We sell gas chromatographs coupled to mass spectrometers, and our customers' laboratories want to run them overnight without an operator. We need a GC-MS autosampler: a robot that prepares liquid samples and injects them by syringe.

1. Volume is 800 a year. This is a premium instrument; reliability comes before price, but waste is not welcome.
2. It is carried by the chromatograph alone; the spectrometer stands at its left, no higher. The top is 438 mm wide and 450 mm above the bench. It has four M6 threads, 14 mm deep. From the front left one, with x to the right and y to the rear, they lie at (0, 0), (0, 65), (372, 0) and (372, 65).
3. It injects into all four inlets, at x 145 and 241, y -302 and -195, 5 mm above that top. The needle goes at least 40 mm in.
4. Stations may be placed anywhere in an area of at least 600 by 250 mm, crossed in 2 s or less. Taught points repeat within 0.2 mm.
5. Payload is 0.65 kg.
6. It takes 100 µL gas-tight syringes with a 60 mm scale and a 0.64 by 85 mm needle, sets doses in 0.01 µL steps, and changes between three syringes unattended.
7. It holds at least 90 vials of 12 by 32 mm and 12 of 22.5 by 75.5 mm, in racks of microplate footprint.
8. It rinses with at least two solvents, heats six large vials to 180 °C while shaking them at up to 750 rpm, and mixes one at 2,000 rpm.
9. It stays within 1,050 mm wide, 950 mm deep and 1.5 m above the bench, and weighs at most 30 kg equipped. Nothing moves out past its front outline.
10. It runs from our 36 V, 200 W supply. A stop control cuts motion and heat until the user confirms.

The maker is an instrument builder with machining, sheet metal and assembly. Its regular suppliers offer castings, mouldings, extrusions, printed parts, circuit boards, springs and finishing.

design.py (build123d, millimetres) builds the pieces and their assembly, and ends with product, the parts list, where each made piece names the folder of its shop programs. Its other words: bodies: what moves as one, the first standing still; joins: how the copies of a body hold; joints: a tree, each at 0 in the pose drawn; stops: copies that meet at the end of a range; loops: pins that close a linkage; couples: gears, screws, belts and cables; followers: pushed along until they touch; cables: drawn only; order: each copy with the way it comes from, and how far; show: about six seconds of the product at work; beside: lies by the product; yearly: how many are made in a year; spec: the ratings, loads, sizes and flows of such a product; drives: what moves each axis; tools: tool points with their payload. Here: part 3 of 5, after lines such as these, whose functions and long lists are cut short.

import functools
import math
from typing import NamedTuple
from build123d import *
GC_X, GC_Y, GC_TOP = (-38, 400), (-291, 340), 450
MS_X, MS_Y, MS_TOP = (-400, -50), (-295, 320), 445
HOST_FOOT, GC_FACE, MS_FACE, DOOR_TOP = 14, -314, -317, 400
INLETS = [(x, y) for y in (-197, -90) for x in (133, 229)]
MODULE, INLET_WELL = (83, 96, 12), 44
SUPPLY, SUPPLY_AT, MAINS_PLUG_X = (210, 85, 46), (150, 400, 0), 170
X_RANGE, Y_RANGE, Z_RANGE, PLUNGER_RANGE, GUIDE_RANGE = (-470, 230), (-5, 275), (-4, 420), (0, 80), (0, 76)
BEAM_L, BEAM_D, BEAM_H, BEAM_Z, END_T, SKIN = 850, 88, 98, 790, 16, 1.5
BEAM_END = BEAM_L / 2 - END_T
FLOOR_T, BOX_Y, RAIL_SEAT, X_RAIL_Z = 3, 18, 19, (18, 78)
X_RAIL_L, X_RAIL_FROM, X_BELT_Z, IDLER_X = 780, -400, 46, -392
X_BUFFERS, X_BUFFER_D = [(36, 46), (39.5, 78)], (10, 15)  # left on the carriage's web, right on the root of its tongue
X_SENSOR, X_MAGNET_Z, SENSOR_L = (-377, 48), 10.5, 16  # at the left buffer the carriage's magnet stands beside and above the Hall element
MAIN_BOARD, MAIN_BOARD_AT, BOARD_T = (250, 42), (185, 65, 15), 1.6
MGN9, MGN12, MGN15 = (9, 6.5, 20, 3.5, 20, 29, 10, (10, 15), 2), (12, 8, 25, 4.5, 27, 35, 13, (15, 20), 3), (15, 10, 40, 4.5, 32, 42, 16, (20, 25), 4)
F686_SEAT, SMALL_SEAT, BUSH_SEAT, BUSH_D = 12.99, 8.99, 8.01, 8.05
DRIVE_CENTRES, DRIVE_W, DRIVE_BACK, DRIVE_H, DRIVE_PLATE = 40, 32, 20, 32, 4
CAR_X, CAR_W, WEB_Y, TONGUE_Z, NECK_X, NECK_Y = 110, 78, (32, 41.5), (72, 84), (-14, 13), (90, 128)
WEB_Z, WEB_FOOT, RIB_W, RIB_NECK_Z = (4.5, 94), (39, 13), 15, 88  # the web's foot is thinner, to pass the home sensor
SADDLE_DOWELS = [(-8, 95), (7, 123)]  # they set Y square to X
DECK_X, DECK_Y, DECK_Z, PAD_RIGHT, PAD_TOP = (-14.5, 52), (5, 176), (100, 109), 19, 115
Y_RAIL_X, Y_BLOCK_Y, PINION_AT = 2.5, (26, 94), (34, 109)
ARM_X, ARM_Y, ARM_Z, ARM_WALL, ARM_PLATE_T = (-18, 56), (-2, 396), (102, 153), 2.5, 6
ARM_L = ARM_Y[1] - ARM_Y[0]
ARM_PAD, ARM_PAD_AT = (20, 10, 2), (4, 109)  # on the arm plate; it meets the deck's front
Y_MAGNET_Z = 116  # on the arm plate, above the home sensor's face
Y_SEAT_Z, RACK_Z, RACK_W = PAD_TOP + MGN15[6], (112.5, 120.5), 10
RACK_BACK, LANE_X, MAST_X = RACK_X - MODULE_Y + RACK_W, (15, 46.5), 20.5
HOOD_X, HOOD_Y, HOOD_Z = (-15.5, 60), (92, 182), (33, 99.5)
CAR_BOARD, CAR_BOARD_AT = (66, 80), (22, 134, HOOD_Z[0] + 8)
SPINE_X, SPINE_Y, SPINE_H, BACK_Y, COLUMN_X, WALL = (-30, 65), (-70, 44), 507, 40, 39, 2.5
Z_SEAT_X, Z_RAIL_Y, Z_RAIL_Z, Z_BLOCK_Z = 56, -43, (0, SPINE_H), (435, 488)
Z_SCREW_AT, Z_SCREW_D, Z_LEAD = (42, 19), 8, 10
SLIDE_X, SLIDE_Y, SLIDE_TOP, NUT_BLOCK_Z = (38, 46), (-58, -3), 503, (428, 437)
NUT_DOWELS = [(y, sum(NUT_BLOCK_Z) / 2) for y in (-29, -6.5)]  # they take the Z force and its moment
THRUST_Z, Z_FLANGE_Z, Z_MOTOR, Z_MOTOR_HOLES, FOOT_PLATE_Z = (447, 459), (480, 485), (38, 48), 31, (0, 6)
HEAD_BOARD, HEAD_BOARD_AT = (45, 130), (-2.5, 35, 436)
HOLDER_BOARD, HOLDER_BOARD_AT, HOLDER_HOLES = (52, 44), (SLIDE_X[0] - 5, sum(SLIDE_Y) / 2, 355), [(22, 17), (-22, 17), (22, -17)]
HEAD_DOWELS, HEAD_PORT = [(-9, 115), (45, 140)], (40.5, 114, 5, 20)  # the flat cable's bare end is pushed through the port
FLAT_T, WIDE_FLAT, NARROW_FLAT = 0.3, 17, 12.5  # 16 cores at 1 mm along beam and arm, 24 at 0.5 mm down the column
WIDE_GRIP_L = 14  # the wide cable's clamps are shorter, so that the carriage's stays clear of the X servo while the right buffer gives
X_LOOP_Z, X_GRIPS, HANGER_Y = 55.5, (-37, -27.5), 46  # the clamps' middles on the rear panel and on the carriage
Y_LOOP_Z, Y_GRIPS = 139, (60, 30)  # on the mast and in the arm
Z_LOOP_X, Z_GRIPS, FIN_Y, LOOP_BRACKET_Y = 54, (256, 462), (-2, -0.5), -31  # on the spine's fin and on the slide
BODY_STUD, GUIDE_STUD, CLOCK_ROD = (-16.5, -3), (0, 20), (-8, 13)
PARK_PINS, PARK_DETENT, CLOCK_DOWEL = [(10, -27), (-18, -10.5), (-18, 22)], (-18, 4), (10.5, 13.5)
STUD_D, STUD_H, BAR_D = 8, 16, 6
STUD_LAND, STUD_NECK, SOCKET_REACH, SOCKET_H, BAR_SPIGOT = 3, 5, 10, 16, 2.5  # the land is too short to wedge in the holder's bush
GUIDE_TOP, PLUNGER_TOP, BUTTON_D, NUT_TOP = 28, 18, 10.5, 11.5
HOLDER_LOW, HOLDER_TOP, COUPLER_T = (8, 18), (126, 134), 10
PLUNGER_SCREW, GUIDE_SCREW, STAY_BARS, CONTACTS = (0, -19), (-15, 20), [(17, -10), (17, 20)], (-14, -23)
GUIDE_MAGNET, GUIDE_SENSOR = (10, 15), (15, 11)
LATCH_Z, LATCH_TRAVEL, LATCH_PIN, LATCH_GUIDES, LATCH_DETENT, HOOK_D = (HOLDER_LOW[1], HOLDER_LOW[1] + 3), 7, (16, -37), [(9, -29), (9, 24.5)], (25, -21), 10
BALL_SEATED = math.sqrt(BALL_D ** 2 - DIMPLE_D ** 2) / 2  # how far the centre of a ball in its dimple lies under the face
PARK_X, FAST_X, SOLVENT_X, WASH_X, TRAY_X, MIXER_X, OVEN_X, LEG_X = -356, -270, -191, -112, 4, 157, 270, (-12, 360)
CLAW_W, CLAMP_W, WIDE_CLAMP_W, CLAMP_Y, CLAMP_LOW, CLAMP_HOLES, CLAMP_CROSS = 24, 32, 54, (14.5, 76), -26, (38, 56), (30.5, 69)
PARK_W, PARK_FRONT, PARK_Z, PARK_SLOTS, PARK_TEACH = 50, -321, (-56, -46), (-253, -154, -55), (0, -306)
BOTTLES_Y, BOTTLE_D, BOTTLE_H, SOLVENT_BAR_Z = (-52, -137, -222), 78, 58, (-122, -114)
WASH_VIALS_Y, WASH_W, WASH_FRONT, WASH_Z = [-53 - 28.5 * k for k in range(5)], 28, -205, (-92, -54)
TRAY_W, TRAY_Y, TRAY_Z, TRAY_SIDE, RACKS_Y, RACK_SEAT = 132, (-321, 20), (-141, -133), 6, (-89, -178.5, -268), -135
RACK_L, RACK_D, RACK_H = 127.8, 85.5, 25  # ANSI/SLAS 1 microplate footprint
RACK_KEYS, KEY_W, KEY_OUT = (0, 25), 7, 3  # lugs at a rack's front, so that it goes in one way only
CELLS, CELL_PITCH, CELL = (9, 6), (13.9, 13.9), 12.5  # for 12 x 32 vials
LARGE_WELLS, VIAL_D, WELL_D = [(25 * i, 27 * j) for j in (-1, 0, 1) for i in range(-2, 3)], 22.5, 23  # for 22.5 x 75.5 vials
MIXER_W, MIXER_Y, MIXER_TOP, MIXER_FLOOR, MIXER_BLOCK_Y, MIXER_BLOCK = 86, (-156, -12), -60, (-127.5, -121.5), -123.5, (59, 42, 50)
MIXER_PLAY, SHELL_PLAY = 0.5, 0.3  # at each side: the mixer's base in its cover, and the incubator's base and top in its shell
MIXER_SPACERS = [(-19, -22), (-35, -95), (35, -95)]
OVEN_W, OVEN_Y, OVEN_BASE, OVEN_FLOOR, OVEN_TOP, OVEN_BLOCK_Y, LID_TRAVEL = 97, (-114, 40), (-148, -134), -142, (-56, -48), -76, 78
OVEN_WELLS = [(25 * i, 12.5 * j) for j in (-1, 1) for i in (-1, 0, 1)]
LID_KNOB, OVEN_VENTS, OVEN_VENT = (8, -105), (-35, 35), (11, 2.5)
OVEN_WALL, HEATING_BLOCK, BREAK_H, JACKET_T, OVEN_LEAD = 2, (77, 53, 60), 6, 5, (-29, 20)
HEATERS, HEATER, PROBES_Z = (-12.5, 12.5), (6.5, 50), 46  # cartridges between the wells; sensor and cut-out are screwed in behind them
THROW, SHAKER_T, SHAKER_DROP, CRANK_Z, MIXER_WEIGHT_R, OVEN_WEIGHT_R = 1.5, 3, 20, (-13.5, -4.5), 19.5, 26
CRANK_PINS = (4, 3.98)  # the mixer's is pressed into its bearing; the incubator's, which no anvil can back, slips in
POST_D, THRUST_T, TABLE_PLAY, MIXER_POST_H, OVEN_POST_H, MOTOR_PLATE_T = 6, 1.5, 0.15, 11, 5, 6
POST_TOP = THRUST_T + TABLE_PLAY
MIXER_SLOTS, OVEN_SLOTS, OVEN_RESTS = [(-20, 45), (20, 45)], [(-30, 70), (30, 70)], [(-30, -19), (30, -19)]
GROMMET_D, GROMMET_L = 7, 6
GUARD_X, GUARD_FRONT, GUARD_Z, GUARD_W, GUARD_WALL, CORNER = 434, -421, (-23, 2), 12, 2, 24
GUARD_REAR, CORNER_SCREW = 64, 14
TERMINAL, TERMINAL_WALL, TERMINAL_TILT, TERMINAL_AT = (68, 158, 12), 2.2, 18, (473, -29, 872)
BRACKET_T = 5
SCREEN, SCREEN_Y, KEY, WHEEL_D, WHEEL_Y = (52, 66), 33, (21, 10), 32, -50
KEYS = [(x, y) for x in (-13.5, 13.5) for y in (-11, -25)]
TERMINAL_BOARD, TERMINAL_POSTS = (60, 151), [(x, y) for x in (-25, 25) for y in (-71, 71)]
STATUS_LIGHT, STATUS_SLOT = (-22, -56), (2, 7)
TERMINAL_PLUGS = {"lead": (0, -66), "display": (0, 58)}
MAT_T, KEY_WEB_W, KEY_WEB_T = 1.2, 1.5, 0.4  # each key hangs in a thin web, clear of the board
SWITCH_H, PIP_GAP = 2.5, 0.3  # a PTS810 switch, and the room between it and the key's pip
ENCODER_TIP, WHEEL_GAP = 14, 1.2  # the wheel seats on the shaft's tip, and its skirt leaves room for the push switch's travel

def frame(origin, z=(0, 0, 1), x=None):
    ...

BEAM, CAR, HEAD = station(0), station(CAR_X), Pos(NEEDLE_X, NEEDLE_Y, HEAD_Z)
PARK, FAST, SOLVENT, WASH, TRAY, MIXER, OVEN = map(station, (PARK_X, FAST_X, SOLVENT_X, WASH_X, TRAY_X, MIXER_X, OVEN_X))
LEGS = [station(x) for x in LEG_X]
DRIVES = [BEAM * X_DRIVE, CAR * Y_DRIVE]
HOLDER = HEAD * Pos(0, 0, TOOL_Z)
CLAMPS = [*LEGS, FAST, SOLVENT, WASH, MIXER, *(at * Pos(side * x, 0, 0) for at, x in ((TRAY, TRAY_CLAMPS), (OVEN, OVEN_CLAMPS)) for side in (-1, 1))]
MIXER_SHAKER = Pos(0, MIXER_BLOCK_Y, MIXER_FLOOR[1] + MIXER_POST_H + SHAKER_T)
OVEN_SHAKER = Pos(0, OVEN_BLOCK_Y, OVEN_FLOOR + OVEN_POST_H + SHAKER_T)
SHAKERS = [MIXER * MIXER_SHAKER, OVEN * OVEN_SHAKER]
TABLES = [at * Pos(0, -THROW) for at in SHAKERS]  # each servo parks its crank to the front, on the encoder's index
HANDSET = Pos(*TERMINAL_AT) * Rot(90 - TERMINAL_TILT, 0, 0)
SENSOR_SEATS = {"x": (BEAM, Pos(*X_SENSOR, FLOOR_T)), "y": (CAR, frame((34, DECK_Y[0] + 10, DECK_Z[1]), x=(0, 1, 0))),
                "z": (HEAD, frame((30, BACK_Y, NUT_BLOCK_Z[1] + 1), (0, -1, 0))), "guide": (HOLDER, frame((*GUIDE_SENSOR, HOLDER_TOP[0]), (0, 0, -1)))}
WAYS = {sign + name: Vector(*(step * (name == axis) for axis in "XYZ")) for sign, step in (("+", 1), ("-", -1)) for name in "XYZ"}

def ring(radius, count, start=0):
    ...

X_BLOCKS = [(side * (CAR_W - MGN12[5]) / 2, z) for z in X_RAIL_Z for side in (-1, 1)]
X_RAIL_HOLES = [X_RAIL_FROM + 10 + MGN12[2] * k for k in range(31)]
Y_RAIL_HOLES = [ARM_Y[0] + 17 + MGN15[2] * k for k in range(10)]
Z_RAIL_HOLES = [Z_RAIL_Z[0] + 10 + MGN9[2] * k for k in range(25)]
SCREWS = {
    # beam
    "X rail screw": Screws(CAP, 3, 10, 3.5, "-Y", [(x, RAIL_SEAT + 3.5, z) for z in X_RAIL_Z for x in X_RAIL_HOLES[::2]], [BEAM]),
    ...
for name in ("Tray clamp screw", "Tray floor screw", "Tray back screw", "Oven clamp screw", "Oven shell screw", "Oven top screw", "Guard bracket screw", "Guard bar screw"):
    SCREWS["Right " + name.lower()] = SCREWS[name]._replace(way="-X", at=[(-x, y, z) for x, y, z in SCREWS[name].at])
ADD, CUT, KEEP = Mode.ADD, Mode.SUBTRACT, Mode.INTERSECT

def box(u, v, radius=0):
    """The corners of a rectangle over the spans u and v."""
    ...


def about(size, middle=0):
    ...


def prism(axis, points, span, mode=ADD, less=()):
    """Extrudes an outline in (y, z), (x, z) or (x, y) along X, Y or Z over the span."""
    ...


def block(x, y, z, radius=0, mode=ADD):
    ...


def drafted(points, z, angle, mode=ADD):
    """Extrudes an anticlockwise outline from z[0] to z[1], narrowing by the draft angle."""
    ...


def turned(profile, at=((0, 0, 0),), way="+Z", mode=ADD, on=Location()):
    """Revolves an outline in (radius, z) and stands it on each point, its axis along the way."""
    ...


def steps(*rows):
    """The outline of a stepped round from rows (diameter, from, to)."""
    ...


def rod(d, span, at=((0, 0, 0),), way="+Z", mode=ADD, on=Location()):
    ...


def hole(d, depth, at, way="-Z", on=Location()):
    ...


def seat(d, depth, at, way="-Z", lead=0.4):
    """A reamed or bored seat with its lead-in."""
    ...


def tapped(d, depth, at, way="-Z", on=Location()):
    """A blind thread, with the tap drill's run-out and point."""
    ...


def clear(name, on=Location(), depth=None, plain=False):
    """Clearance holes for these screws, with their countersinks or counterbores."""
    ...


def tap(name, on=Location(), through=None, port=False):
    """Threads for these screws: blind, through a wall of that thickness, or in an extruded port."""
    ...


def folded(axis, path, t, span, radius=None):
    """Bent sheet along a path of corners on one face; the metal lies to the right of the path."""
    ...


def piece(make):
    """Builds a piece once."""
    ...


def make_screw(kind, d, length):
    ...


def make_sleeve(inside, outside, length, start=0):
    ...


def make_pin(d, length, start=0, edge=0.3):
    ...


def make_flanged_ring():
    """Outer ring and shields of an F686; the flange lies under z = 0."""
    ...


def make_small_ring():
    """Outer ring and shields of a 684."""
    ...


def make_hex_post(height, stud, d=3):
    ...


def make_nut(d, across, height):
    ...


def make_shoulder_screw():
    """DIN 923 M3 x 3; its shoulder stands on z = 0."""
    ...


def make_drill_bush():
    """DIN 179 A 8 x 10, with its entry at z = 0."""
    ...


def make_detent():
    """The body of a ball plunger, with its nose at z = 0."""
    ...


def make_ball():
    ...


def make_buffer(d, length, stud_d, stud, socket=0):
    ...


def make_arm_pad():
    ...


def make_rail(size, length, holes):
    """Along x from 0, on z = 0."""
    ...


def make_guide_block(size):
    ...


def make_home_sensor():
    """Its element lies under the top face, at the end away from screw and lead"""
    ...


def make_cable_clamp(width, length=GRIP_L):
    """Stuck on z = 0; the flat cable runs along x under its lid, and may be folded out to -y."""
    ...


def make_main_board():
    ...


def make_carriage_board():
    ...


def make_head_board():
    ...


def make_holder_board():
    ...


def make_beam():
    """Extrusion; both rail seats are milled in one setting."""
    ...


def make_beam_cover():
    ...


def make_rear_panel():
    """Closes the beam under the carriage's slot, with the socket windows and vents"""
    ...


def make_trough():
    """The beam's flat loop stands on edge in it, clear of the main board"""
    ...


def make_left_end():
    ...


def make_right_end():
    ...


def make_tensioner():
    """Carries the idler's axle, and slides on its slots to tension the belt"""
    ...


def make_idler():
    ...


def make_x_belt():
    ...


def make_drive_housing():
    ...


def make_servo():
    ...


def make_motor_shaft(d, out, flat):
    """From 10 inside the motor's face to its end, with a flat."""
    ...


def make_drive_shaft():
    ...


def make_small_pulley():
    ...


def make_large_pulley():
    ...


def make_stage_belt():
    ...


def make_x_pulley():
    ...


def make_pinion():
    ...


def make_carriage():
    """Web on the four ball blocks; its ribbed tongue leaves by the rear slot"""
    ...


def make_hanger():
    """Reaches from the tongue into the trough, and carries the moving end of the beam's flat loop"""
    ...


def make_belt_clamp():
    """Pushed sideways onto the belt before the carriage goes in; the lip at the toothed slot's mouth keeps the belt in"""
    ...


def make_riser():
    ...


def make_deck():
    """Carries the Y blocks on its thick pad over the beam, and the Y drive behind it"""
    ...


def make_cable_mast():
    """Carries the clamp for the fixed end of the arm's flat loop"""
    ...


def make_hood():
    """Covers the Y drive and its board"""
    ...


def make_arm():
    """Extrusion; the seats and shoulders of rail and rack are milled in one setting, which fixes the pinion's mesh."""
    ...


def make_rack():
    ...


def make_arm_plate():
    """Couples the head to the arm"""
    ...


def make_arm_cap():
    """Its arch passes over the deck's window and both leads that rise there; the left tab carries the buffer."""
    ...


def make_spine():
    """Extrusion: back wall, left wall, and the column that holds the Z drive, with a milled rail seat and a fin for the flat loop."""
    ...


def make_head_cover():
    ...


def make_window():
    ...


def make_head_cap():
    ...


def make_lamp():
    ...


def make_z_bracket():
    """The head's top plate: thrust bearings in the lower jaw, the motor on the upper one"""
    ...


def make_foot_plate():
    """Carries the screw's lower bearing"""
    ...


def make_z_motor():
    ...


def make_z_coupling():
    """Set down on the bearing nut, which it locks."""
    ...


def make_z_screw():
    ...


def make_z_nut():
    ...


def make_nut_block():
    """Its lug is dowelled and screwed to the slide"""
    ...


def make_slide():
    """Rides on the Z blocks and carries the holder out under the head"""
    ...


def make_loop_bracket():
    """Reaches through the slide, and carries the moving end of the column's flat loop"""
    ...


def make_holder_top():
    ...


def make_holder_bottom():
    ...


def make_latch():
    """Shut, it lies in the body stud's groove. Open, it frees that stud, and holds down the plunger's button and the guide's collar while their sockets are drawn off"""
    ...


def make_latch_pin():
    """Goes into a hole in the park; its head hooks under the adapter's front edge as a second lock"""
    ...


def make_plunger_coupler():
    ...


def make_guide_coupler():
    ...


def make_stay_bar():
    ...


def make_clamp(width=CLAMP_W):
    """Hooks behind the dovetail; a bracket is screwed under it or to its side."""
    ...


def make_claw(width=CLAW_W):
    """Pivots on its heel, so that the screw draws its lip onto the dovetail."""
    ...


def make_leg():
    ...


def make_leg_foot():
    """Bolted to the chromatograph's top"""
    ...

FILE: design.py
@piece
def make_vial(height):
    r = VIAL_D / 2
    with BuildPart() as part:
        turned([(0, 0), (r, 0, 3), (r, height - 16, 4), (8.5, height - 12), (8.5, height - 2), (6.5, height - 2), (6.5, height - 12.5), (r - 1.2, height - 17), (r - 1.2, 1.5, 2), (0, 1.5)])
    return part.part


@piece
def make_vial_cap(neck=17, mouth=8):
    """Top at z = 0."""
    r = neck / 2
    with BuildPart() as part:
        turned([(mouth / 2, 0), (r + 0.8, 0, 1), (r + 0.8, -11), (r, -11), (r, -0.5), (mouth / 2, -0.5)] if neck < 18 else [(mouth / 2, 0), (r + 2, 0, 1), (r + 2, -8), (r, -8), (r, -0.5), (mouth / 2, -0.5)])
    return part.part


@piece
def make_wash_cap():
    """Square, so that the five close ranks; top at z = 0."""
    with BuildPart() as part:
        block(about(WASH_W - 2), about(28), (-11.5, 0), 1.5)
        turned(steps((5, 0, 0.5), (17, 0.5, 11.5)), way="-Z", mode=CUT)
    return part.part


@piece
def make_wash_bar():
    low, top = WASH_Z
    with BuildPart() as part:
        block(about(WASH_W), (WASH_FRONT, 66), WASH_Z, 3)
        hole(WELL_D, 34, [(0, y, top) for y in WASH_VIALS_Y])
        block(about(WASH_W), (WASH_FRONT, -183), (low, top - 7), mode=CUT)  # leaves the grip at the nose
        tap("Wash toe screw")
        tap("Wash clamp screw")
    return part.part


@piece
def make_wash_post():
    with BuildPart() as part:
        block(about(CLAW_W), (-10, 66), (WASH_Z[1], CLAMP_LOW), 5)
        block(about(CLAW_W), (-32, 0), (WASH_Z[1], WASH_Z[1] + 4), 5)
        block(about(14), (-4, 28), (WASH_Z[1], CLAMP_LOW - 4), 5.5, CUT)
        clear("Wash toe screw")
        clear("Wash clamp screw")
    return part.part


# ---- Tray holder and racks
@piece
def make_tray_floor():
    with BuildPart() as part:
        block(about(TRAY_W), TRAY_Y, TRAY_Z, 2)
        for y in RACKS_Y:
            block(about(RACK_L + 0.5), about(RACK_D + 0.5, y), (RACK_SEAT, TRAY_Z[1]), 3.2, CUT)
            block(about(RACK_L - 26), about(RACK_D - 20, y), TRAY_Z, 10, CUT)
            for x in RACK_KEYS:
                block(about(KEY_W + 2 * KEY_OUT + 3, x), about(16, y - RACK_D / 2), (RACK_SEAT, TRAY_Z[1]), 3.2, CUT)
        block(about(88), (TRAY_Y[0], RACKS_Y[2]), TRAY_Z, mode=CUT)  # open to the front, for the hand
        tap("Tray floor screw")
        tap("Right tray floor screw")
    return part.part


@piece
def make_tray_side(side):
    low, front = TRAY_Z[0] - 4, TRAY_Y[0]
    prefix = "Right t" if side > 0 else "T"
    with BuildPart() as part:
        prism("X", [(0, -7, 2), (CLAMP_Y[1], -7, 2), (CLAMP_Y[1], -30, 10), (24, -75, 10), (24, low - 8, 6), (-120, low - 8), (front, low, 3), (front, -129, 3), (-42, -129, 14), (-8, -60, 20)],
              sorted((side * TRAY_W / 2, side * (TRAY_W / 2 + TRAY_SIDE))))
        for name in ("ray clamp screw", "ray floor screw", "ray back screw"):
            clear(prefix + name)
    return part.part


@piece
def make_tray_back():
    """Extrusion with two screw ports."""
    low, rear = TRAY_Z[1], TRAY_Y[1]
    with BuildPart() as part:
        prism("X", [(rear, -29, 2), (rear, low, 14), (-19, low, 2), (-19, low + 10, 3), (-6, low + 10, 3), (-5, low + WALL, 2), (rear - WALL, low + WALL, 11.5), (rear - WALL, -41, 1), (10, -39, 3), (10, -29, 3)], about(TRAY_W))
        hole(3.3, TRAY_W, SCREWS["Tray back screw"].at, "+X", Pos(TRAY_SIDE, 0, 0))
        tap("Tray back screw", port=True)
        tap("Right tray back screw", port=True)
    return part.part


@piece
def rack_body():
    with BuildPart() as part:
        drafted(box(about(RACK_L), about(RACK_D), 3.2), (RACK_H, 0), 0.6)
    return part.part


@piece
def make_small_rack():
    with BuildPart() as cell:
        drafted(box(about(CELL), about(CELL), 2), (RACK_H, 2), 0.6)
    with BuildPart() as part:
        add(rack_body())
        for x in RACK_KEYS:
            drafted(box(about(2, x), (0.5 - KEY_OUT - RACK_D / 2, 1.5 - RACK_D / 2), 0.6), (RACK_H, 0), 0.6)
        with GridLocations(*CELL_PITCH, *CELLS):
            add(cell.part, mode=CUT)
    return part.part


@piece
def make_large_rack():
    front, foot = -RACK_D / 2, KEY_W / 2 + KEY_OUT
    lugs = [p for x in RACK_KEYS for p in ((x - foot, front, 3.2), (x - KEY_W / 2, front - KEY_OUT), (x + KEY_W / 2, front - KEY_OUT), (x + foot, front, 3.2))]
    plan = box(about(RACK_L), about(RACK_D), 3.2)
    with BuildPart() as part:
        prism("Z", [plan[0], *lugs, *plan[1:]], (0, 3))
        prism("Z", plan, (3, RACK_H - 1))
        hole(WELL_D, RACK_H - 3, [(x, y, RACK_H - 1) for x, y in LARGE_WELLS])
    return part.part


# ---- Shakers of mixer and incubator: z from the table's top
def shaker_table(width, y, slots):
    prism("Z", box(about(width), y, 5), (-SHAKER_T, 0), less=[box(about(POST_D + 2.2, u), about(POST_D + 2 + 2 * THROW + 2.5, v), 4) for u, v in slots])
    seat(SMALL_SEAT, SHAKER_T, [(0, 0, 0)], lead=0.3)


@piece
def make_shaker_plate():
    with BuildPart() as part:
        shaker_table(MIXER_BLOCK[0], (-21, 56), MIXER_SLOTS)
        tap("Mixer block screw", through=SHAKER_T)
    return part.part


@piece
def make_table_post(height=OVEN_POST_H):
    """Carries the two thrust washers between which the table runs."""
    shoulder = -SHAKER_T - THRUST_T
    with BuildPart() as part:
        turned([(2.15, -SHAKER_T - height), (7, -SHAKER_T - height), (7, shoulder), (POST_D / 2, shoulder), (POST_D / 2, POST_TOP), (2.15, POST_TOP)])
    return part.part


@piece
def make_shaker_motor():
    with BuildPart() as part:
        turned([(2.05, -1.5), (4, -1.5), (4, 0), (14, 0), (14, 30, 1), (0, 30), (0, 10), (2.05, 10)])
        hole(3, 5, [(x, 0, 0) for x in (-9.5, 9.5)], "+Z")
    return part.part


@piece
def make_crank(weight=OVEN_WEIGHT_R, pin=CRANK_PINS[1]):
    """The pin carries the table's bearing; the half disc opposite balances the table and its block."""
    (low, top), hub = CRANK_Z, 6.5
    with BuildPart() as part:
        prism("Z", [(-hub, -hub, 3), (hub, -hub, 3), (hub, 0, 3.2), (weight, 0), ("arc", 0, weight), (-weight, 0), (-hub, 0, 3.2)], CRANK_Z)
        turned(steps((5.6, top, top + 0.5), (pin, top + 0.5, 0)), [(0, -THROW, 0)])
        hole(4.05, 8, [(0, 0, low)], "+Z")
        hole(3, hub, [(0, -hub, low + 4)], "+Y")
    return part.part


def make_eccentric():
    return make_crank(MIXER_WEIGHT_R, CRANK_PINS[0])


def motor_seat(on):
    hole(8.2, MOTOR_PLATE_T, [(0, 0, -SHAKER_DROP)], "+Z", on)
    clear("Shaker motor screw", on)


# ---- Vortex mixer
@piece
def make_mixer_base():
    with BuildPart() as part:
        block(about(MIXER_W - 2 * (SKIN + MIXER_PLAY)), (MIXER_Y[0] + 4, 42), MIXER_FLOOR, 2)
        clear("Mixer base screw")
        motor_seat(MIXER_SHAKER)
        tap("Mixer table screw", MIXER_SHAKER, through=MOTOR_PLATE_T)
        hole(3, MOTOR_PLATE_T, [(*at, MIXER_FLOOR[1]) for at in MIXER_SPACERS])
    return part.part


@piece
def make_mixer_cover():
    (front, rear), low, x = MIXER_Y, MIXER_FLOOR[0] - 1, MIXER_W / 2
    with BuildPart() as part:
        folded("Y", [(-x, low), (-x, MIXER_TOP), (x, MIXER_TOP), (x, low)], SKIN, (front + 5, rear))
        folded("X", [(front, low), (front, MIXER_TOP), (front + 6, MIXER_TOP)], SKIN, about(MIXER_W - 7))
        block(about(MIXER_BLOCK[0] + 7), about(MIXER_BLOCK[1] + 6, MIXER_BLOCK_Y), (MIXER_TOP - SKIN, MIXER_TOP), 3, CUT)
        hole(24, SKIN, [(-12, -47, MIXER_TOP)])
        hole(6.1, SKIN, [(22, -74, MIXER_TOP)])
        clear("Mixer cover screw")
    return part.part


@piece
def make_mixer_block():
    """The large well ends above the centre of a full tall vial, to keep it in at 2,000 rpm; to be tested"""
    w, d, h = MIXER_BLOCK
    with BuildPart() as part:
        block(about(w), about(d), (0, h), 2)
        seat(19, 22, [(-15, 0, h)], lead=0.7)
        seat(WELL_D, h - 3, [(12, 0, h)], lead=0.7)
        hole(10, 1, [(0, 0, 0)], "+Z")  # over the crank's bearing
        clear("Mixer block screw")
    return part.part

# ---- Incubator
def oven_spigot():
    """The spans in x and y of what enters the shell."""
    inset = OVEN_WALL + SHELL_PLAY
    return about(OVEN_W - 2 * inset), (OVEN_Y[0] + inset, OVEN_Y[1] - inset)


@piece
def make_oven_base():
    (low, top), (front, rear), floor = OVEN_BASE, OVEN_Y, OVEN_FLOOR - OVEN_BASE[0]
    with BuildPart() as part:
        block(about(119), (front - 8, rear + 2), OVEN_BASE, 4)
        block(*oven_spigot(), (top, top + 10), 2)
        block(about(85), (front + 6, rear - 7), (OVEN_FLOOR, top + 10), 6.5, CUT)
        for u in OVEN_VENTS:
            block(about(OVEN_VENT[0], u), (front, front + 12), (top, top + 10), mode=CUT)
        block(about(2 * OVEN_WEIGHT_R + 3), about(2 * OVEN_WEIGHT_R + 3, OVEN_BLOCK_Y), (low, OVEN_FLOOR), OVEN_WEIGHT_R + 1, CUT)  # the crank turns in it
        for name in ("Table post screw", "Motor plate screw"):
            tap(name, OVEN_SHAKER, through=floor)
        hole(GROMMET_D - 0.2, floor, [(*OVEN_LEAD, OVEN_FLOOR)])
        hole(8, floor, [(u, OVEN_BLOCK_Y - THROW, OVEN_FLOOR) for u, _, _ in SCREWS["Heating block screw"].at])  # for the driver
        clear("Oven base screw")
        tap("Oven shell screw", through=4)
        tap("Right oven shell screw", through=4)
    return part.part


@piece
def oven_shell_profile():
    (front, rear), t = OVEN_Y, OVEN_WALL
    with BuildPart() as part:
        prism("Z", box(about(OVEN_W), OVEN_Y, 2), (OVEN_BASE[1] + 0.5, OVEN_TOP[0]), less=[box(about(OVEN_W - 2 * t), (front + t, rear - t), 0.5)])
    return part.part


@piece
def make_oven_shell():
    """Air for the table comes in by the notches in its lower edge, and leaves by the hole above."""
    front, low, (w, h) = OVEN_Y[0], OVEN_BASE[1] + 0.5, OVEN_VENT
    with BuildPart() as part:
        add(oven_shell_profile())
        for x in OVEN_VENTS:
            prism("Y", box(about(w, x), (low - h, low + h), 2.1), (front, front + OVEN_WALL), CUT)
        hole(2.4, OVEN_WALL, [(0, front, -77)], "+Y")
        for name in ("Oven shell screw", "Right oven shell screw", "Oven top screw", "Right oven top screw"):
            clear(name)
    return part.part


@piece
def make_oven_top():
    """Insulating deck; the lid's lips run under its rim."""
    (low, top), (x, y) = OVEN_TOP, oven_spigot()
    with BuildPart() as part:
        block(x, y, (low - 7, low), 1)
        block(about(82), y, (low, top - 4))
        block(about(90), y, (top - 4, top))
        block(about(76), about(54, OVEN_BLOCK_Y), (low - 7, top), 11, CUT)  # the vials swing in it
        hole(3, 15, [(0, 28, top)])
        hole(6.2, 7, [(0, 28, low - 7)], "+Z")
        tap("Oven top screw")
        tap("Right oven top screw")
    return part.part


@piece
def lid_profile():
    low, top = OVEN_TOP
    half = [(OVEN_W / 2, top + 6, 1), (OVEN_W / 2, low + 1, 1), (41.4, low + 1), (41.4, top - 4.3), (45.3, top - 4.3), (45.3, top + 0.05)]
    with BuildPart() as part:
        prism("Y", half + [(-u, *rest) for u, *rest in half[::-1]], OVEN_Y)
    return part.part


@piece
def make_oven_lid():
    top = OVEN_TOP[1]
    with BuildPart() as part:
        add(lid_profile())
        block(about(3.4), (28 - LID_TRAVEL - 1.5, 28 + 1.5), (top, top + 3), 1.7, CUT)  # its ends meet the stop screw
        hole(6.02, 6, [(*LID_KNOB, top + 6)])
    return part.part


@piece
def make_lid_knob():
    """The needle guide's eye takes its tip."""
    with BuildPart() as part:
        turned([(0, -5), (2.6, -5), (3.02, -4.5), (3.02, 0), (7, 0), (7, 3), (5, 3), (5, 14), (2, 14), (2, 19), (1, 20), (0, 20)])
    return part.part


@piece
def make_oven_bracket(side):
    low = OVEN_BASE[1]
    with BuildPart() as part:
        prism("X", [(4, -7, 3), (CLAMP_Y[1], -7, 3), (CLAMP_Y[1], -30, 8), (40, -80, 10), (40, low), (-40, low), (-40, low + 16, 8)], sorted((side * 50, side * 58)),
              less=[[(12, -34, 5), (55, -34, 5), (26, -76, 5), (26, low + 20, 5), (-20, low + 20, 5)]])
        clear("Right oven clamp screw" if side > 0 else "Oven clamp screw")
        tapped(4, 8.2, [(side * 54, y, low) for y in (-30, 30)], "+Z")
    return part.part


@piece
def make_oven_table():
    with BuildPart() as part:
        shaker_table(HEATING_BLOCK[0], (-27.5, 81), OVEN_SLOTS)
        hole(POST_D + 2 * THROW + 2, SHAKER_T, [(*at, 0) for at in OVEN_RESTS])
        clear("Heating block screw", depth=SHAKER_T)
    return part.part


@piece
def make_motor_plate():
    """Holds the motor under the base"""
    with BuildPart() as part:
        block(about(56), about(66), (-SHAKER_DROP, MOTOR_PLATE_T - SHAKER_DROP), 5)
        motor_seat(Location())
        clear("Motor plate screw")
    return part.part


@piece
def make_heating_block():
    """Six wells for 22.5 x 75.5 vials"""
    w, d, h = HEATING_BLOCK
    top = BREAK_H + h
    with BuildPart() as part:
        block(about(w), about(d), (BREAK_H, top), 6)
        seat(WELL_D, h - 3, [(x, y, top) for x, y in OVEN_WELLS], lead=0.7)
        hole(HEATER[0], h - 4, [(x, 0, top) for x in HEATERS])
        hole(4.6, 4, [(x, 0, BREAK_H) for x in HEATERS], "+Z")  # for the cartridges' leads
        tapped(4, 5.5, [(x, d / 2, PROBES_Z) for x in HEATERS], "-Y")
        tap("Heating block screw")
    return part.part


@piece
def make_probe(d, length):
    """Screwed into the face z = 0 by its M4 stud."""
    with BuildPart() as part:
        rod(4, (-4, 0))
        prism("Z", ring(d / math.sqrt(3), 6), (0, 3))
        rod(d - 1, (3, length))
    return part.part


@piece
def make_jacket():
    """Wrapped round the block, with a window each for sensor and cut-out"""
    w, d, h = HEATING_BLOCK
    t = JACKET_T
    with BuildPart() as part:
        prism("Z", box(about(w + 2 * t), about(d + 2 * t), 6 + t), (BREAK_H + 8, BREAK_H + h), less=[box(about(w), about(d), 6)])
        for x, size in zip(HEATERS, (9, 17)):
            block(about(size, x), (d / 2, d / 2 + t), about(size, PROBES_Z), mode=CUT)
    return part.part


# ---- Guard
@piece
def make_guard_bracket(side):
    prefix = "Right g" if side > 0 else "G"
    with BuildPart() as part:
        prism("X", box((4, GUARD_REAR), (GUARD_Z[0], 25), 3), sorted((side * BEAM_L / 2, side * GUARD_X)))
        clear(prefix + "uard bracket screw")
        tap(prefix + "uard bar screw", through=GUARD_X - BEAM_L / 2)
    return part.part


def guard_tube(axis, across, span):
    inner = (across[0] + GUARD_WALL, across[1] - GUARD_WALL), (GUARD_Z[0] + GUARD_WALL, GUARD_Z[1] - GUARD_WALL)
    prism(axis, box(across, GUARD_Z, 2), span, less=[box(*inner)])


@piece
def make_guard_side(hand):
    with BuildPart() as part:
        guard_tube("Y", about(GUARD_W), (GUARD_FRONT + CORNER, GUARD_REAR))
        for d, side in ((4.5, -hand), (8, hand)):  # the screw's head goes in through the outer wall
            hole(d, GUARD_WALL, [(side * GUARD_W / 2, y, z) for _, y, z in SCREWS["Guard bar screw"].at], "-X" if side > 0 else "+X")
        hole(3.4, GUARD_WALL, [(0, GUARD_FRONT + CORNER + CORNER_SCREW, GUARD_Z[0])], "+Z")
    return part.part


@piece
def make_guard_front():
    x = GUARD_X + GUARD_W - CORNER
    with BuildPart() as part:
        guard_tube("X", (GUARD_FRONT, GUARD_FRONT + GUARD_W), (-x, x))
        hole(3.4, GUARD_WALL, [(side * (x - CORNER_SCREW), GUARD_FRONT + 6, GUARD_Z[0]) for side in (-1, 1)], "+Z")
    return part.part


@piece
def make_guard_corner():
    """An elbow about the origin with a spigot for each tube, cored from below."""
    far, near, slip = CORNER, CORNER - GUARD_W, GUARD_WALL + 0.1
    a, b, z = near + slip, far - slip, (GUARD_Z[0] + slip, GUARD_Z[1] - slip)

    def sector(inner, outer, short=0):
        at = lambda r, angle: ring(r, 1, -angle)[0]
        return [at(outer, short), at(inner, short), ("arc", *at(inner, 45)), at(inner, 90 - short), at(outer, 90 - short), ("arc", *at(outer, 45))]

    with BuildPart() as core:
        drafted(sector(near + 2.3, far - 2.3, 8), (GUARD_Z[0], z[1] - 0.5), 0.6)
        fillet(core.edges().filter_by_position(Axis.Z, GUARD_Z[0] + 1, GUARD_Z[1]), GUARD_WALL / 2)
    with BuildPart() as part:
        prism("Z", sector(near, far), (GUARD_Z[0], z[0]))
        drafted(sector(near, far), (z[0], GUARD_Z[1]), 0.6)
        drafted([(b, -1), (b, 18, 1.5), (a, 18, 1.5), (a, -1)], z, 0.6)
        drafted([(1, -a), (-18, -a, 1.5), (-18, -b, 1.5), (1, -b)], z, 0.6)
        add(core.part, mode=CUT)
        for pocket in (box((a + 2, b - 2), (1, 9.5), 0.8), box((-9.5, -1), (2 - b, -2 - a), 0.8)):
            drafted(pocket, (z[0], z[1] - 2), 0.6, CUT)
        turned([(0, 0), (1.25, 0), (1.05, 18), (0, 18)], [(far - 6, CORNER_SCREW, z[0]), (-CORNER_SCREW, 6 - far, z[0])], mode=CUT)
    return part.part


# ---- Terminal: x across, y up its face, z out of it; the shells part at z = 0
@piece
def terminal_body(side, inset=0):
    w, h, deep = TERMINAL
    with BuildPart() as part:
        drafted(box(about(w - 2 * inset), about(h - 2 * inset), 6 - inset), (0, side * (deep - inset)), 1.5)
        fillet(part.edges().group_by(Axis.Z)[-1 if side > 0 else 0], 3 - inset)
    return part.part


def terminal_shell(side):
    add(terminal_body(side))
    add(terminal_body(side, TERMINAL_WALL), mode=CUT)


@piece
def make_terminal_front():
    deep = TERMINAL[2]
    face = (deep - TERMINAL_WALL, deep)
    with BuildPart() as part:
        terminal_shell(1)
        turned([(0.9, BOARD_T), (2.4, BOARD_T), (2.55, face[0] + 0.5), (0, face[0] + 0.5), (0, face[0] - 0.5), (0.83, face[0] - 0.5)], [(x, y, 0) for x, y in TERMINAL_POSTS])
        block(about(SCREEN[0]), about(SCREEN[1], SCREEN_Y), face, 1, CUT)
        for x, y in KEYS:
            block(about(KEY[0] + 0.6, x), about(KEY[1] + 0.6, y), face, 2, CUT)
        rod(12, face, [(0, WHEEL_Y, 0)], mode=CUT)
        block(*map(about, STATUS_SLOT, STATUS_LIGHT), face, 0.9, CUT)
    return part.part


@piece
def make_terminal_back():
    deep = TERMINAL[2]
    posts = [(x, y, 0) for x, y in TERMINAL_POSTS]
    with BuildPart() as part:
        terminal_shell(-1)
        turned([(0, 0), (3.7, 0), (3.85, 1 - deep), (0, 1 - deep)], posts)
        turned([(0, 0), (1.3, 0), (1.3, -2.5), (2.3, -2.5), (2.45, -deep), (0, -deep)], posts, mode=CUT)
        clear("Terminal back screw")
        hole(GROMMET_D - 0.2, TERMINAL_WALL, [(*TERMINAL_PLUGS["lead"], -deep)], "+Z")
    return part.part


@piece
def make_keymat():
    """Four silicone keys over the board's switches."""
    top = BOARD_T + MAT_T
    with BuildPart() as part:
        block(about(54), about(30, -18), (BOARD_T, top), 3)
        drafted(box(about(2.4), about(24, -18), 1), (top, TERMINAL[2] - TERMINAL_WALL), 1)  # the front holds the mat down by this rib
        for x, y in KEYS:
            drafted(box(about(KEY[0], x), about(KEY[1], y), 1.8), (top, TERMINAL[2] + 1.5), 1)
            drafted(box(about(KEY[0] + 2 * KEY_WEB_W, x), about(KEY[1] + 2 * KEY_WEB_W, y), 1.8 + KEY_WEB_W), (BOARD_T, top - KEY_WEB_T), 1, CUT)
            drafted(box(about(KEY[0] - 3, x), about(KEY[1] - 2.4, y), 1), (BOARD_T, 5.2), 1, CUT)
            turned(steps((4, BOARD_T + SWITCH_H + PIP_GAP, 5.2)), [(x, y, 0)])
    return part.part


@piece
def make_wheel():
    top, skirt, r = TERMINAL[2] + 5, TERMINAL[2] + WHEEL_GAP, WHEEL_D / 2
    with BuildPart() as part:
        turned([(0, top - 0.6), (7, top - 0.6), (7.6, top), (r - 0.1, top, 1.2), (r, skirt), (r - 2, skirt), (r - 2.1, top - 2.2), (4.7, top - 2.2), (4.6, 8), (0, 8)])
        hole(5.9, ENCODER_TIP - 8, [(0, 0, 8)], "+Z")
    return part.part


@piece
def make_encoder():
    with BuildPart() as part:
        block(about(12), about(13), (BOARD_T, 7))
        rod(6.1, (3, 7), mode=CUT)
    return part.part


@piece
def make_encoder_shaft():
    """Its knurled end is slit, and springs in the wheel's bore"""
    with BuildPart() as part:
        rod(6, (3.05, ENCODER_TIP))
        block(about(8), about(1), (8, ENCODER_TIP), mode=CUT)
    return part.part


@piece
def make_display():
    face = TERMINAL[2] - TERMINAL_WALL
    with BuildPart() as part:
        block(about(SCREEN[0] + 4), about(SCREEN[1] + 4, SCREEN_Y), (face - 3, face))
        block(about(SCREEN[0] - 0.4), about(SCREEN[1] - 0.4, SCREEN_Y), (face, face + 1.2), 1)
    return part.part


@piece
def make_terminal_bracket():
    x, back = BEAM_L / 2 - TERMINAL_AT[0], -TERMINAL[2]
    with BuildPart() as part:
        folded("Y", [(x, -74), (x, back), (24, back)], BRACKET_T, about(22, -9))
        clear("Terminal bracket screw")
        tap("Terminal back screw", through=BRACKET_T)
    return part.part


# ---- Host: the bought GC-MS, drawn from outside, in bench coordinates
def door(points, z=(HOST_FOOT, DOOR_TOP + 4), face=GC_FACE):
    """A bowed door whose top is a ledge that falls toward the front."""
    with BuildPart() as part:
        prism("Z", points, z)
        prism("X", [(face, z[1]), (face - 60, z[1] - 24), (face - 60, z[1] + 9), (face, z[1] + 9)], (-500, 500), CUT)
    return part.part


def cabinet(x, y, top):
    block(x, y, (HOST_FOOT, top), 4)
    rod(36, (0, HOST_FOOT), [(u, v, 0) for u in (x[0] + 40, x[1] - 40) for v in (y[0] + 30, y[1] - 40)])


@piece
def make_supply():
    with BuildPart() as part:
        block(about(SUPPLY[0]), about(SUPPLY[1]), (0, SUPPLY[2]), 8)
        fillet(part.edges().group_by(Axis.Z)[-1], 4)
    return part.part


@piece
def make_mains_plug():
    with BuildPart() as part:
        turned([(0, 0), (5, 0), (7, 18), (18, 30), (18, 50), (0, 50)], [(0, 0, 18)], "+X")
        rod(4.8, (50, 69), [(0, y, 18) for y in (-9.5, 9.5)], "+X")
    return part.part


GC_DECK = (86, 275), (-251, 118)
GC_BEZEL = [(86, 380), (314, 380), (317, 196), ("arc", 203, 156), (89, 196)]
GC_POD = -351


@piece
def make_chromatograph():
    (left, right), front = GC_X, GC_Y[0]
    bow = door([(44, GC_FACE), (44, -346, 4), (150, -347), ("arc", 290, -340), (right - 1, -325), (right - 1, GC_FACE)])
    with BuildPart() as part:
        cabinet(GC_X, GC_Y, GC_TOP)
        block((left + 4, right - 4), (front - 3, front), (30, GC_TOP - 12))
        block((left, 21), (GC_FACE, front - 3), (30, GC_TOP - 2), 2)
        block((24, right), (GC_FACE, front - 3), (30, GC_TOP - 2), 2)
        add(bow)
        prism("Y", [(78, 398, 3), (320, 398, 3), (326, 188), ("arc", 203, 142), (81, 188)], (GC_POD, GC_FACE))
        prism("Z", box((-7, 371), (-263, -38)), (GC_TOP - 6, GC_TOP), CUT, less=[box((-2, 366), (-259, -41))])
        block((GC_DECK[0][1], 366), about(4, -146), (GC_TOP - 6, GC_TOP), mode=CUT)
        block(*GC_DECK, (GC_TOP - 6, GC_TOP), mode=CUT)
        hole(4, 60, [(x, y, GC_TOP) for x, y in INLETS])
        hole(6, 14, [(x, y, GC_TOP) for x in LEG_X for _, y, _ in SCREWS["Host screw"].at])
        hole(7, 4, [(386, -15, GC_TOP), (386, -30, GC_TOP), (308, -22, GC_TOP)])
        for k in range(10):  # vents in the side
            block((right - 3, right), about(6, 60 + 22 * k), (90, 200), mode=CUT)
    return part.part


@piece
def make_gc_deck():
    with BuildPart() as part:
        block(*GC_DECK, (GC_TOP - 6, GC_TOP - 4))
        block(GC_DECK[0], (-34, GC_DECK[1][1]), (GC_TOP - 4, GC_TOP + 6), 3)
        hole(4, 2, [(x, y, GC_TOP - 4) for x, y in INLETS])
    return part.part


@piece
def make_gc_module():
    w, d, h = MODULE
    with BuildPart() as part:
        block(about(w), about(d), (0, h), 2)
        hole(INLET_WELL, h, [(0, 0, h)])
    return part.part


@piece
def make_inlet():
    with BuildPart() as part:
        prism("Z", [p for pair in zip(ring(15, 8), ring(10, 8, 22.5)) for p in pair], (0, 5))
        prism("Z", ring(7, 6), (5, 9))
        turned([(0, 9), (3, 9), (0.75, 6), (0.75, 0), (0, 0)], mode=CUT)
    return part.part


@piece
def make_gc_band():
    with BuildPart() as part:
        prism("Y", [(41, 440), (364, 440), (358, 406), (41, 406)], (GC_FACE - 1.5, GC_FACE))
    return part.part


@piece
def make_gc_latch():
    with BuildPart() as part:
        prism("Y", box((-17, 2), (175, 265), 8), (GC_FACE - 2, GC_FACE))
    return part.part


@piece
def make_gc_bezel():
    with BuildPart() as part:
        prism("Y", GC_BEZEL, (GC_POD - 2, GC_POD), less=[box((102, 300), (208, 358), 3)])
    return part.part


@piece
def make_gc_screen():
    with BuildPart() as part:
        prism("Y", box((102, 300), (208, 358), 3), (GC_POD - 1.5, GC_POD))
    return part.part


MS_BAY, MS_POD, MS_VALVE = ((-198, -87), (262, 398)), -349, (-150, 305)


@piece
def make_spectrometer():
    (left, right), front = MS_X, MS_Y[0]
    bow = door([(-62, MS_FACE), (-62, -348, 4), (-170, -347), ("arc", -290, -339), (left, -325), (left, MS_FACE)], face=MS_FACE)
    with BuildPart() as part:
        cabinet(MS_X, MS_Y, MS_TOP)
        block((left + 2, right - 2), (front - 1.5, front), (30, MS_TOP - 3))
        block(MS_X, (MS_FACE, front - 1.5), (30, MS_TOP), 3)
        prism("Y", box((left + 12, -66), (406, 436)), (MS_FACE, MS_FACE + 1), CUT)
        add(bow)
        prism("Z", [(-352, MS_FACE), (-352, -338), (-338, MS_POD + 4), (-222, MS_POD), (-222, MS_FACE)], (268, 399))
        block((-85, -66), (MS_POD - 5, MS_FACE), (250, 399), 3)
        prism("Y", [(-219, 406), (MS_BAY[0][1], 406), (MS_BAY[0][1], MS_BAY[1][0]), ("arc", -150, 252), (-219, 250)], (-360, MS_FACE - 3), CUT)
        rod(30, (0, GC_X[0] - right), [(right, -255, 415)], "+X")  # the heated transfer line
        for k in range(10):  # vents in the side
            block((left, left + 3), about(6, 40 + 22 * k), (90, 200), mode=CUT)
    return part.part


@piece
def make_ms_bay():
    with BuildPart() as part:
        prism("Y", box((-218, MS_BAY[0][1] - 1), (264, 384)), (MS_FACE - 5, MS_FACE - 3))
    return part.part


@piece
def make_ms_valve():
    x, z = MS_VALVE
    with BuildPart() as part:
        turned(steps((64, 0, 8), (44, 8, 22), (16, 22, 32)), [(x, MS_FACE - 5, z)], "-Y")
        block(about(8, x), (MS_FACE - 25, MS_FACE - 13), (z + 18, z + 52), 2)
    return part.part


@piece
def make_ms_lever():
    with BuildPart() as part:
        prism("X", [(MS_FACE - 5, 380), (-348, 380, 6), (-358, 300, 10), (-362, 255), (-378, 250, 3), (-378, 236, 3), (-352, 240), (-349, 300, 8), (-340, 350), (MS_FACE - 5, 350)], (-216, -200))
    return part.part


@piece
def make_ms_screen():
    with BuildPart() as part:
        prism("Z", [(-334, -345.138), (-230, -348.724), (-230, -350.2), (-334, -346.6)], (300, 380))
    return part.part


# ---- Places of pieces that stand several times
def seats(name):
    s = SCREWS[name]
    return [on * frame(point, tuple(-WAYS[s.way])) for on in s.frames for point in s.at]


def screws(name):
    return [at * make_screw(*SCREWS[name][:3]) for at in seats(name)]


IDLER = BEAM * frame((IDLER_X, BOX_Y + 3.5, X_BELT_Z), (0, 1, 0))
Z_AXIS = HEAD * Pos(*Z_SCREW_AT)
HOLDER_PCB = HEAD * frame(HOLDER_BOARD_AT, (-1, 0, 0), (0, -1, 0))
HEAD_POSTS = [at * Pos(0, 0, -BOARD_T - 5) for name in ("Head board screw", "Holder board screw") for at in seats(name)]
FLIP = Rot(180, 0, 0)
FLANGED = [*(at * end for at in DRIVES for end in (Location(), Pos(0, 0, DRIVE_H) * FLIP)),
           Z_AXIS * Pos(0, 0, THRUST_Z[0]), Z_AXIS * Pos(0, 0, THRUST_Z[1]) * FLIP, Z_AXIS * Pos(0, 0, FOOT_PLATE_Z[1]) * FLIP]
COUPLERS = [HOLDER * Pos(0, 0, z + STUD_H - SOCKET_REACH) for z in (PLUNGER_TOP, GUIDE_TOP)]
SOCKET_PLACES = [COUPLERS[0], COUPLERS[1] * Pos(*GUIDE_STUD)]
DETENTS = [HOLDER * Pos(*LATCH_DETENT, LATCH_Z[0]), *(PARK * Pos(0, y, PARK_Z[1]) * Pos(*PARK_DETENT) for y in PARK_SLOTS)]
WIDE_GRIPS = [BEAM * frame((X_GRIPS[0], BEAM_D - SKIN, X_LOOP_Z), (0, -1, 0), (-1, 0, 0)), CAR * frame((X_GRIPS[1], HANGER_Y + SKIN, X_LOOP_Z), (0, 1, 0)),
              *(CAR * frame((x, y, Y_LOOP_Z), (-1, 0, 0), (0, -1, 0)) for x, y in zip((MAST_X, LANE_X[1]), Y_GRIPS))]
NARROW_GRIPS = [HEAD * frame((Z_LOOP_X, y, z), (0, side, 0), (0, 0, side)) for y, z, side in zip((FIN_Y[0], LOOP_BRACKET_Y), Z_GRIPS, (-1, 1))]
POSTS = [on * Pos(*at) for on, places in zip(SHAKERS, (MIXER_SLOTS, OVEN_SLOTS + OVEN_RESTS)) for at in places]
PROBES = [TABLES[1] * frame((x, HEATING_BLOCK[1] / 2, PROBES_Z), (0, 1, 0)) for x in HEATERS]
THIN_BUMPERS = [Z_AXIS * Pos(0, -11, THRUST_Z[0]) * FLIP, Z_AXIS * Pos(0, -12, FOOT_PLATE_Z[1])]
BUMPERS = [CAR * frame((-9.5, ARM_Y[1], PAD_TOP + 8), (0, -1, 0)), HOLDER * Pos(0, 0, HOLDER_TOP[0]) * FLIP]
TEACH_RINGS = [PARK * Pos(*PARK_TEACH, PARK_Z[1]), MIXER * Pos(22, -74, MIXER_TOP)]
BOTTLES = [SOLVENT * Pos(0, y, SOLVENT_BAR_Z[1] + 4) for y in BOTTLES_Y]
WASH_VIALS = [WASH * Pos(0, y, WASH_Z[1] - 34) for y in WASH_VIALS_Y]
VIALS = [TRAY * Pos(x, RACKS_Y[2] + y, RACK_SEAT + 2) for x, y in LARGE_WELLS]
GROMMETS = [OVEN * Pos(*OVEN_LEAD, OVEN_FLOOR), HANDSET * Pos(*TERMINAL_PLUGS["lead"], TERMINAL_WALL - TERMINAL[2])]
HOME_MAGNETS = [CAR * frame((X_BLOCKS[0][0], WEB_FOOT[0], X_MAGNET_Z), (0, 1, 0)), CAR * frame((34, ARM_Y[0], Y_MAGNET_Z), (0, 1, 0)), HEAD * Pos(30, 31, NUT_BLOCK_Z[1]), COUPLERS[1] * Pos(*GUIDE_MAGNET, COUPLER_T - 2)]


if __name__ == "__main__":
    assembly = Compound(children=[
        Location() * make_chromatograph(),  # Chromatograph-1
        Location() * make_gc_deck(),  # GC deck-1
        *[Pos(x, y, GC_TOP - 4) * make_gc_module() for x, y in INLETS],  # GC module
        *[Pos(x, y, GC_TOP - 4) * make_inlet() for x, y in INLETS],  # GC inlet
        Location() * make_gc_band(),  # GC band-1
        Location() * make_gc_latch(),  # GC latch-1
        Location() * make_gc_bezel(),  # GC bezel-1
        Location() * make_gc_screen(),  # GC screen-1
        Location() * make_spectrometer(),  # Spectrometer-1
        Location() * make_ms_bay(),  # MS bay-1
        Location() * make_ms_valve(),  # MS valve-1
        Location() * make_ms_lever(),  # MS lever-1
        Location() * make_ms_screen(),  # MS screen-1
        Pos(*SUPPLY_AT) * make_supply(),  # Power supply-1
        Pos(*SUPPLY_AT) * Pos(MAINS_PLUG_X, 0, 0) * make_mains_plug(),  # Mains plug-1
        *[at * make_leg_foot() for at in LEGS],  # Leg foot
        *[at * make_leg() for at in LEGS],  # Leg
        *[at * make_clamp() for at in CLAMPS],  # Clamp
        *[at * make_claw() for at in CLAMPS],  # Claw
        BEAM * make_beam(),  # Beam-1
        BEAM * make_beam_cover(),  # Beam cover-1
        BEAM * make_rear_panel(),  # Rear panel-1
        BEAM * make_trough(),  # Trough-1
        BEAM * make_left_end(),  # Left end-1
        BEAM * make_right_end(),  # Right end-1
        *[BEAM * frame((X_RAIL_FROM, RAIL_SEAT, z), (0, 1, 0)) * make_rail(MGN12, X_RAIL_L, tuple(x - X_RAIL_FROM for x in X_RAIL_HOLES)) for z in X_RAIL_Z],  # X rail
        *[CAR * frame((x, RAIL_SEAT, z), (0, 1, 0)) * make_guide_block(MGN12) for x, z in X_BLOCKS],  # X block
        BEAM * frame((-BEAM_END, *X_BUFFERS[0]), (1, 0, 0)) * make_buffer(X_BUFFER_D[0], BEAM_END + CAR_X + X_RANGE[0] - CAR_W / 2, 4, 6),  # Left buffer-1
        BEAM * frame((BEAM_END, *X_BUFFERS[1]), (-1, 0, 0)) * make_buffer(X_BUFFER_D[1], BEAM_END - CAR_X - X_RANGE[1] - CAR_W / 2, 4, 6),  # Right buffer-1
        BEAM * make_tensioner(),  # Tensioner-1
        IDLER * make_sleeve(4.1, 5.6, 0.5, -0.5),  # Idler shim-1
        IDLER * Pos(0, 0, -6.7) * make_nut(4, 7, 3.2),  # Idler nut-1
        IDLER * make_idler(),  # Idler-1
        *[IDLER * Pos(0, 0, z) * make_sleeve(4, 5.6, 4) for z in (0, 4)],  # Idler inner ring
        *[IDLER * Pos(0, 0, z) * make_small_ring() for z in (0, 4)],  # Idler outer ring
        DRIVES[0] * make_x_belt(),  # X belt-1
        *[at * make_drive_housing() for at in DRIVES],  # Drive housing
        *[at * Pos(DRIVE_CENTRES, 0, DRIVE_PLATE) * make_servo() for at in DRIVES],  # Servo
        *[at * Pos(DRIVE_CENTRES, 0, DRIVE_PLATE) * make_motor_shaft(4, 14.3, 10) for at in DRIVES],  # Servo rotor
        *[at * Pos(DRIVE_CENTRES, 0, 0) * make_small_pulley() for at in DRIVES],  # Small pulley
        *[at * make_large_pulley() for at in DRIVES],  # Large pulley
        *[at * make_stage_belt() for at in DRIVES],  # Stage belt
        *[at * make_drive_shaft() for at in DRIVES],  # Drive shaft
        *[at * make_flanged_ring() for at in FLANGED],  # Shaft outer ring
        *[at * make_sleeve(6, 8.2, 5, -1) for at in FLANGED],  # Shaft inner ring
        DRIVES[0] * make_x_pulley(),  # X pulley-1
        DRIVES[1] * make_pinion(),  # Pinion-1
        *[BEAM * Pos(x, y, FLOOR_T) * make_hex_post(MAIN_BOARD_AT[2] - FLOOR_T, FLOOR_T) for x, y, _ in SCREWS["Main board screw"].at],  # Board post
        BEAM * Pos(*MAIN_BOARD_AT) * make_main_board(),  # Main board-1
        *[at * seat * make_home_sensor() for at, seat in SENSOR_SEATS.values()],  # Home sensor
        *[at * make_pin(4, 2, 0, 0.15) for at in HOME_MAGNETS],  # Home magnet
        CAR * make_carriage(),  # Carriage-1
        CAR * make_belt_clamp(),  # Belt clamp-1
        CAR * make_hanger(),  # Hanger-1
        *[at * make_cable_clamp(WIDE_FLAT, WIDE_GRIP_L) for at in WIDE_GRIPS],  # Cable clamp
        CAR * make_riser(),  # Riser-1
        *[CAR * Pos(*at, TONGUE_Z[1] - 4) * make_pin(4, 24, 0, 0.4) for at in SADDLE_DOWELS],  # Saddle dowel
        CAR * make_deck(),  # Deck-1
        *[CAR * frame((Y_RAIL_X, y, Y_SEAT_Z), (0, 0, -1), (0, 1, 0)) * make_guide_block(MGN15) for y in Y_BLOCK_Y],  # Y block
        CAR * make_cable_mast(),  # Cable mast-1
        CAR * make_hood(),  # Hood-1
        *[CAR * Pos(x, y, HOOD_Z[0]) * make_sleeve(3, 4.2, 8) for x, y, _ in SCREWS["Carriage board screw"].at],  # Hood post

        CAR * Pos(*CAR_BOARD_AT) * make_carriage_board(),  # Carriage board-1
        CAR * make_arm(),  # Cross arm-1
        CAR * frame((Y_RAIL_X, ARM_Y[0] + 0.5, Y_SEAT_Z), (0, 0, -1), (0, 1, 0)) * make_rail(MGN15, ARM_L - 1, tuple(y - ARM_Y[0] - 0.5 for y in Y_RAIL_HOLES)),  # Y rail-1
        CAR * make_rack(),  # Y rack-1
        CAR * make_arm_plate(),  # Arm plate-1
        CAR * make_arm_cap(),  # Arm cap-1
        CAR * frame((ARM_PAD_AT[0], ARM_Y[0], ARM_PAD_AT[1]), (0, 1, 0)) * make_arm_pad(),  # Arm pad-1
        *[at * make_pin(6, 2) for at in THIN_BUMPERS],  # Thin bumper
        *[at * make_pin(8, 6) for at in BUMPERS],  # Bumper
        *[HEAD * frame((x, BACK_Y + 1, z), (0, 1, 0)) * make_pin(3, 8) for x, z in HEAD_DOWELS],  # Head dowel
        HEAD * make_spine(),  # Spine-1
        HEAD * make_head_cover(),  # Head cover-1
        HEAD * make_window(),  # Window-1
        HEAD * make_head_cap(),  # Head cap-1
        HEAD * make_lamp(),  # Status lamp-1
        *[at * make_hex_post(5, 4) for at in HEAD_POSTS],  # Head post
        HEAD * frame(HEAD_BOARD_AT, (0, -1, 0)) * make_head_board(),  # Head board-1
        HEAD * frame((Z_SEAT_X, Z_RAIL_Y, Z_RAIL_Z[0]), (-1, 0, 0), (0, 0, 1)) * make_rail(MGN9, Z_RAIL_Z[1] - Z_RAIL_Z[0], tuple(z - Z_RAIL_Z[0] for z in Z_RAIL_HOLES)),  # Z rail-1
        *[HEAD * frame((Z_SEAT_X, Z_RAIL_Y, z), (-1, 0, 0), (0, 0, 1)) * make_guide_block(MGN9) for z in Z_BLOCK_Z],  # Z block
        HEAD * make_z_bracket(),  # Z bracket-1
        HEAD * make_foot_plate(),  # Foot plate-1
        Z_AXIS * Pos(0, 0, Z_FLANGE_Z[1]) * make_z_motor(),  # Z motor-1
        Z_AXIS * Pos(0, 0, Z_FLANGE_Z[1]) * make_motor_shaft(5, 12, 10),  # Z rotor-1
        Z_AXIS * make_z_coupling(),  # Z coupling-1
        Z_AXIS * Pos(0, 0, THRUST_Z[1] + 1) * make_nut(6, 10, 3),  # Z lock nut-1
        Z_AXIS * make_z_screw(),  # Z screw-1
        HEAD * make_z_nut(),  # Z nut-1
        HEAD * make_nut_block(),  # Nut block-1
        HEAD * make_slide(),  # Slide-1
        *[HEAD * frame((SLIDE_X[0] - 5, *at), (1, 0, 0)) * make_pin(3, 12) for at in NUT_DOWELS],  # Nut block dowel
        HEAD * make_loop_bracket(),  # Loop bracket-1
        *[at * make_cable_clamp(NARROW_FLAT) for at in NARROW_GRIPS],  # Narrow cable clamp
        HOLDER_PCB * make_holder_board(),  # Holder board-1
        HOLDER * make_holder_top(),  # Holder top-1
        HOLDER * make_holder_bottom(),  # Holder bottom-1
        HOLDER * Pos(*BODY_STUD, HOLDER_LOW[0]) * make_drill_bush(),  # Holder bush-1
        HOLDER * Pos(*CLOCK_DOWEL, HOLDER_LOW[0] - 4) * make_pin(4, 14, 0, 0.4),  # Clock dowel-1
        HOLDER * make_latch(),  # Latch-1
        HOLDER * Pos(*LATCH_PIN) * make_latch_pin(),  # Latch pin-1
        *[HOLDER * Pos(*at, LATCH_Z[0]) * make_shoulder_screw() for at in LATCH_GUIDES],  # Shoulder screw
        *[at * make_detent() for at in DETENTS],  # Detent
        *[at * Pos(0, 0, -BALL_SEATED) * make_ball() for at in DETENTS],  # Detent ball
        *[HOLDER * Pos(*at, HOLDER_LOW[1] - BAR_SPIGOT) * make_stay_bar() for at in STAY_BARS],  # Stay bar
        COUPLERS[0] * make_plunger_coupler(),  # Plunger coupler-1
        COUPLERS[1] * make_guide_coupler(),  # Guide coupler-1
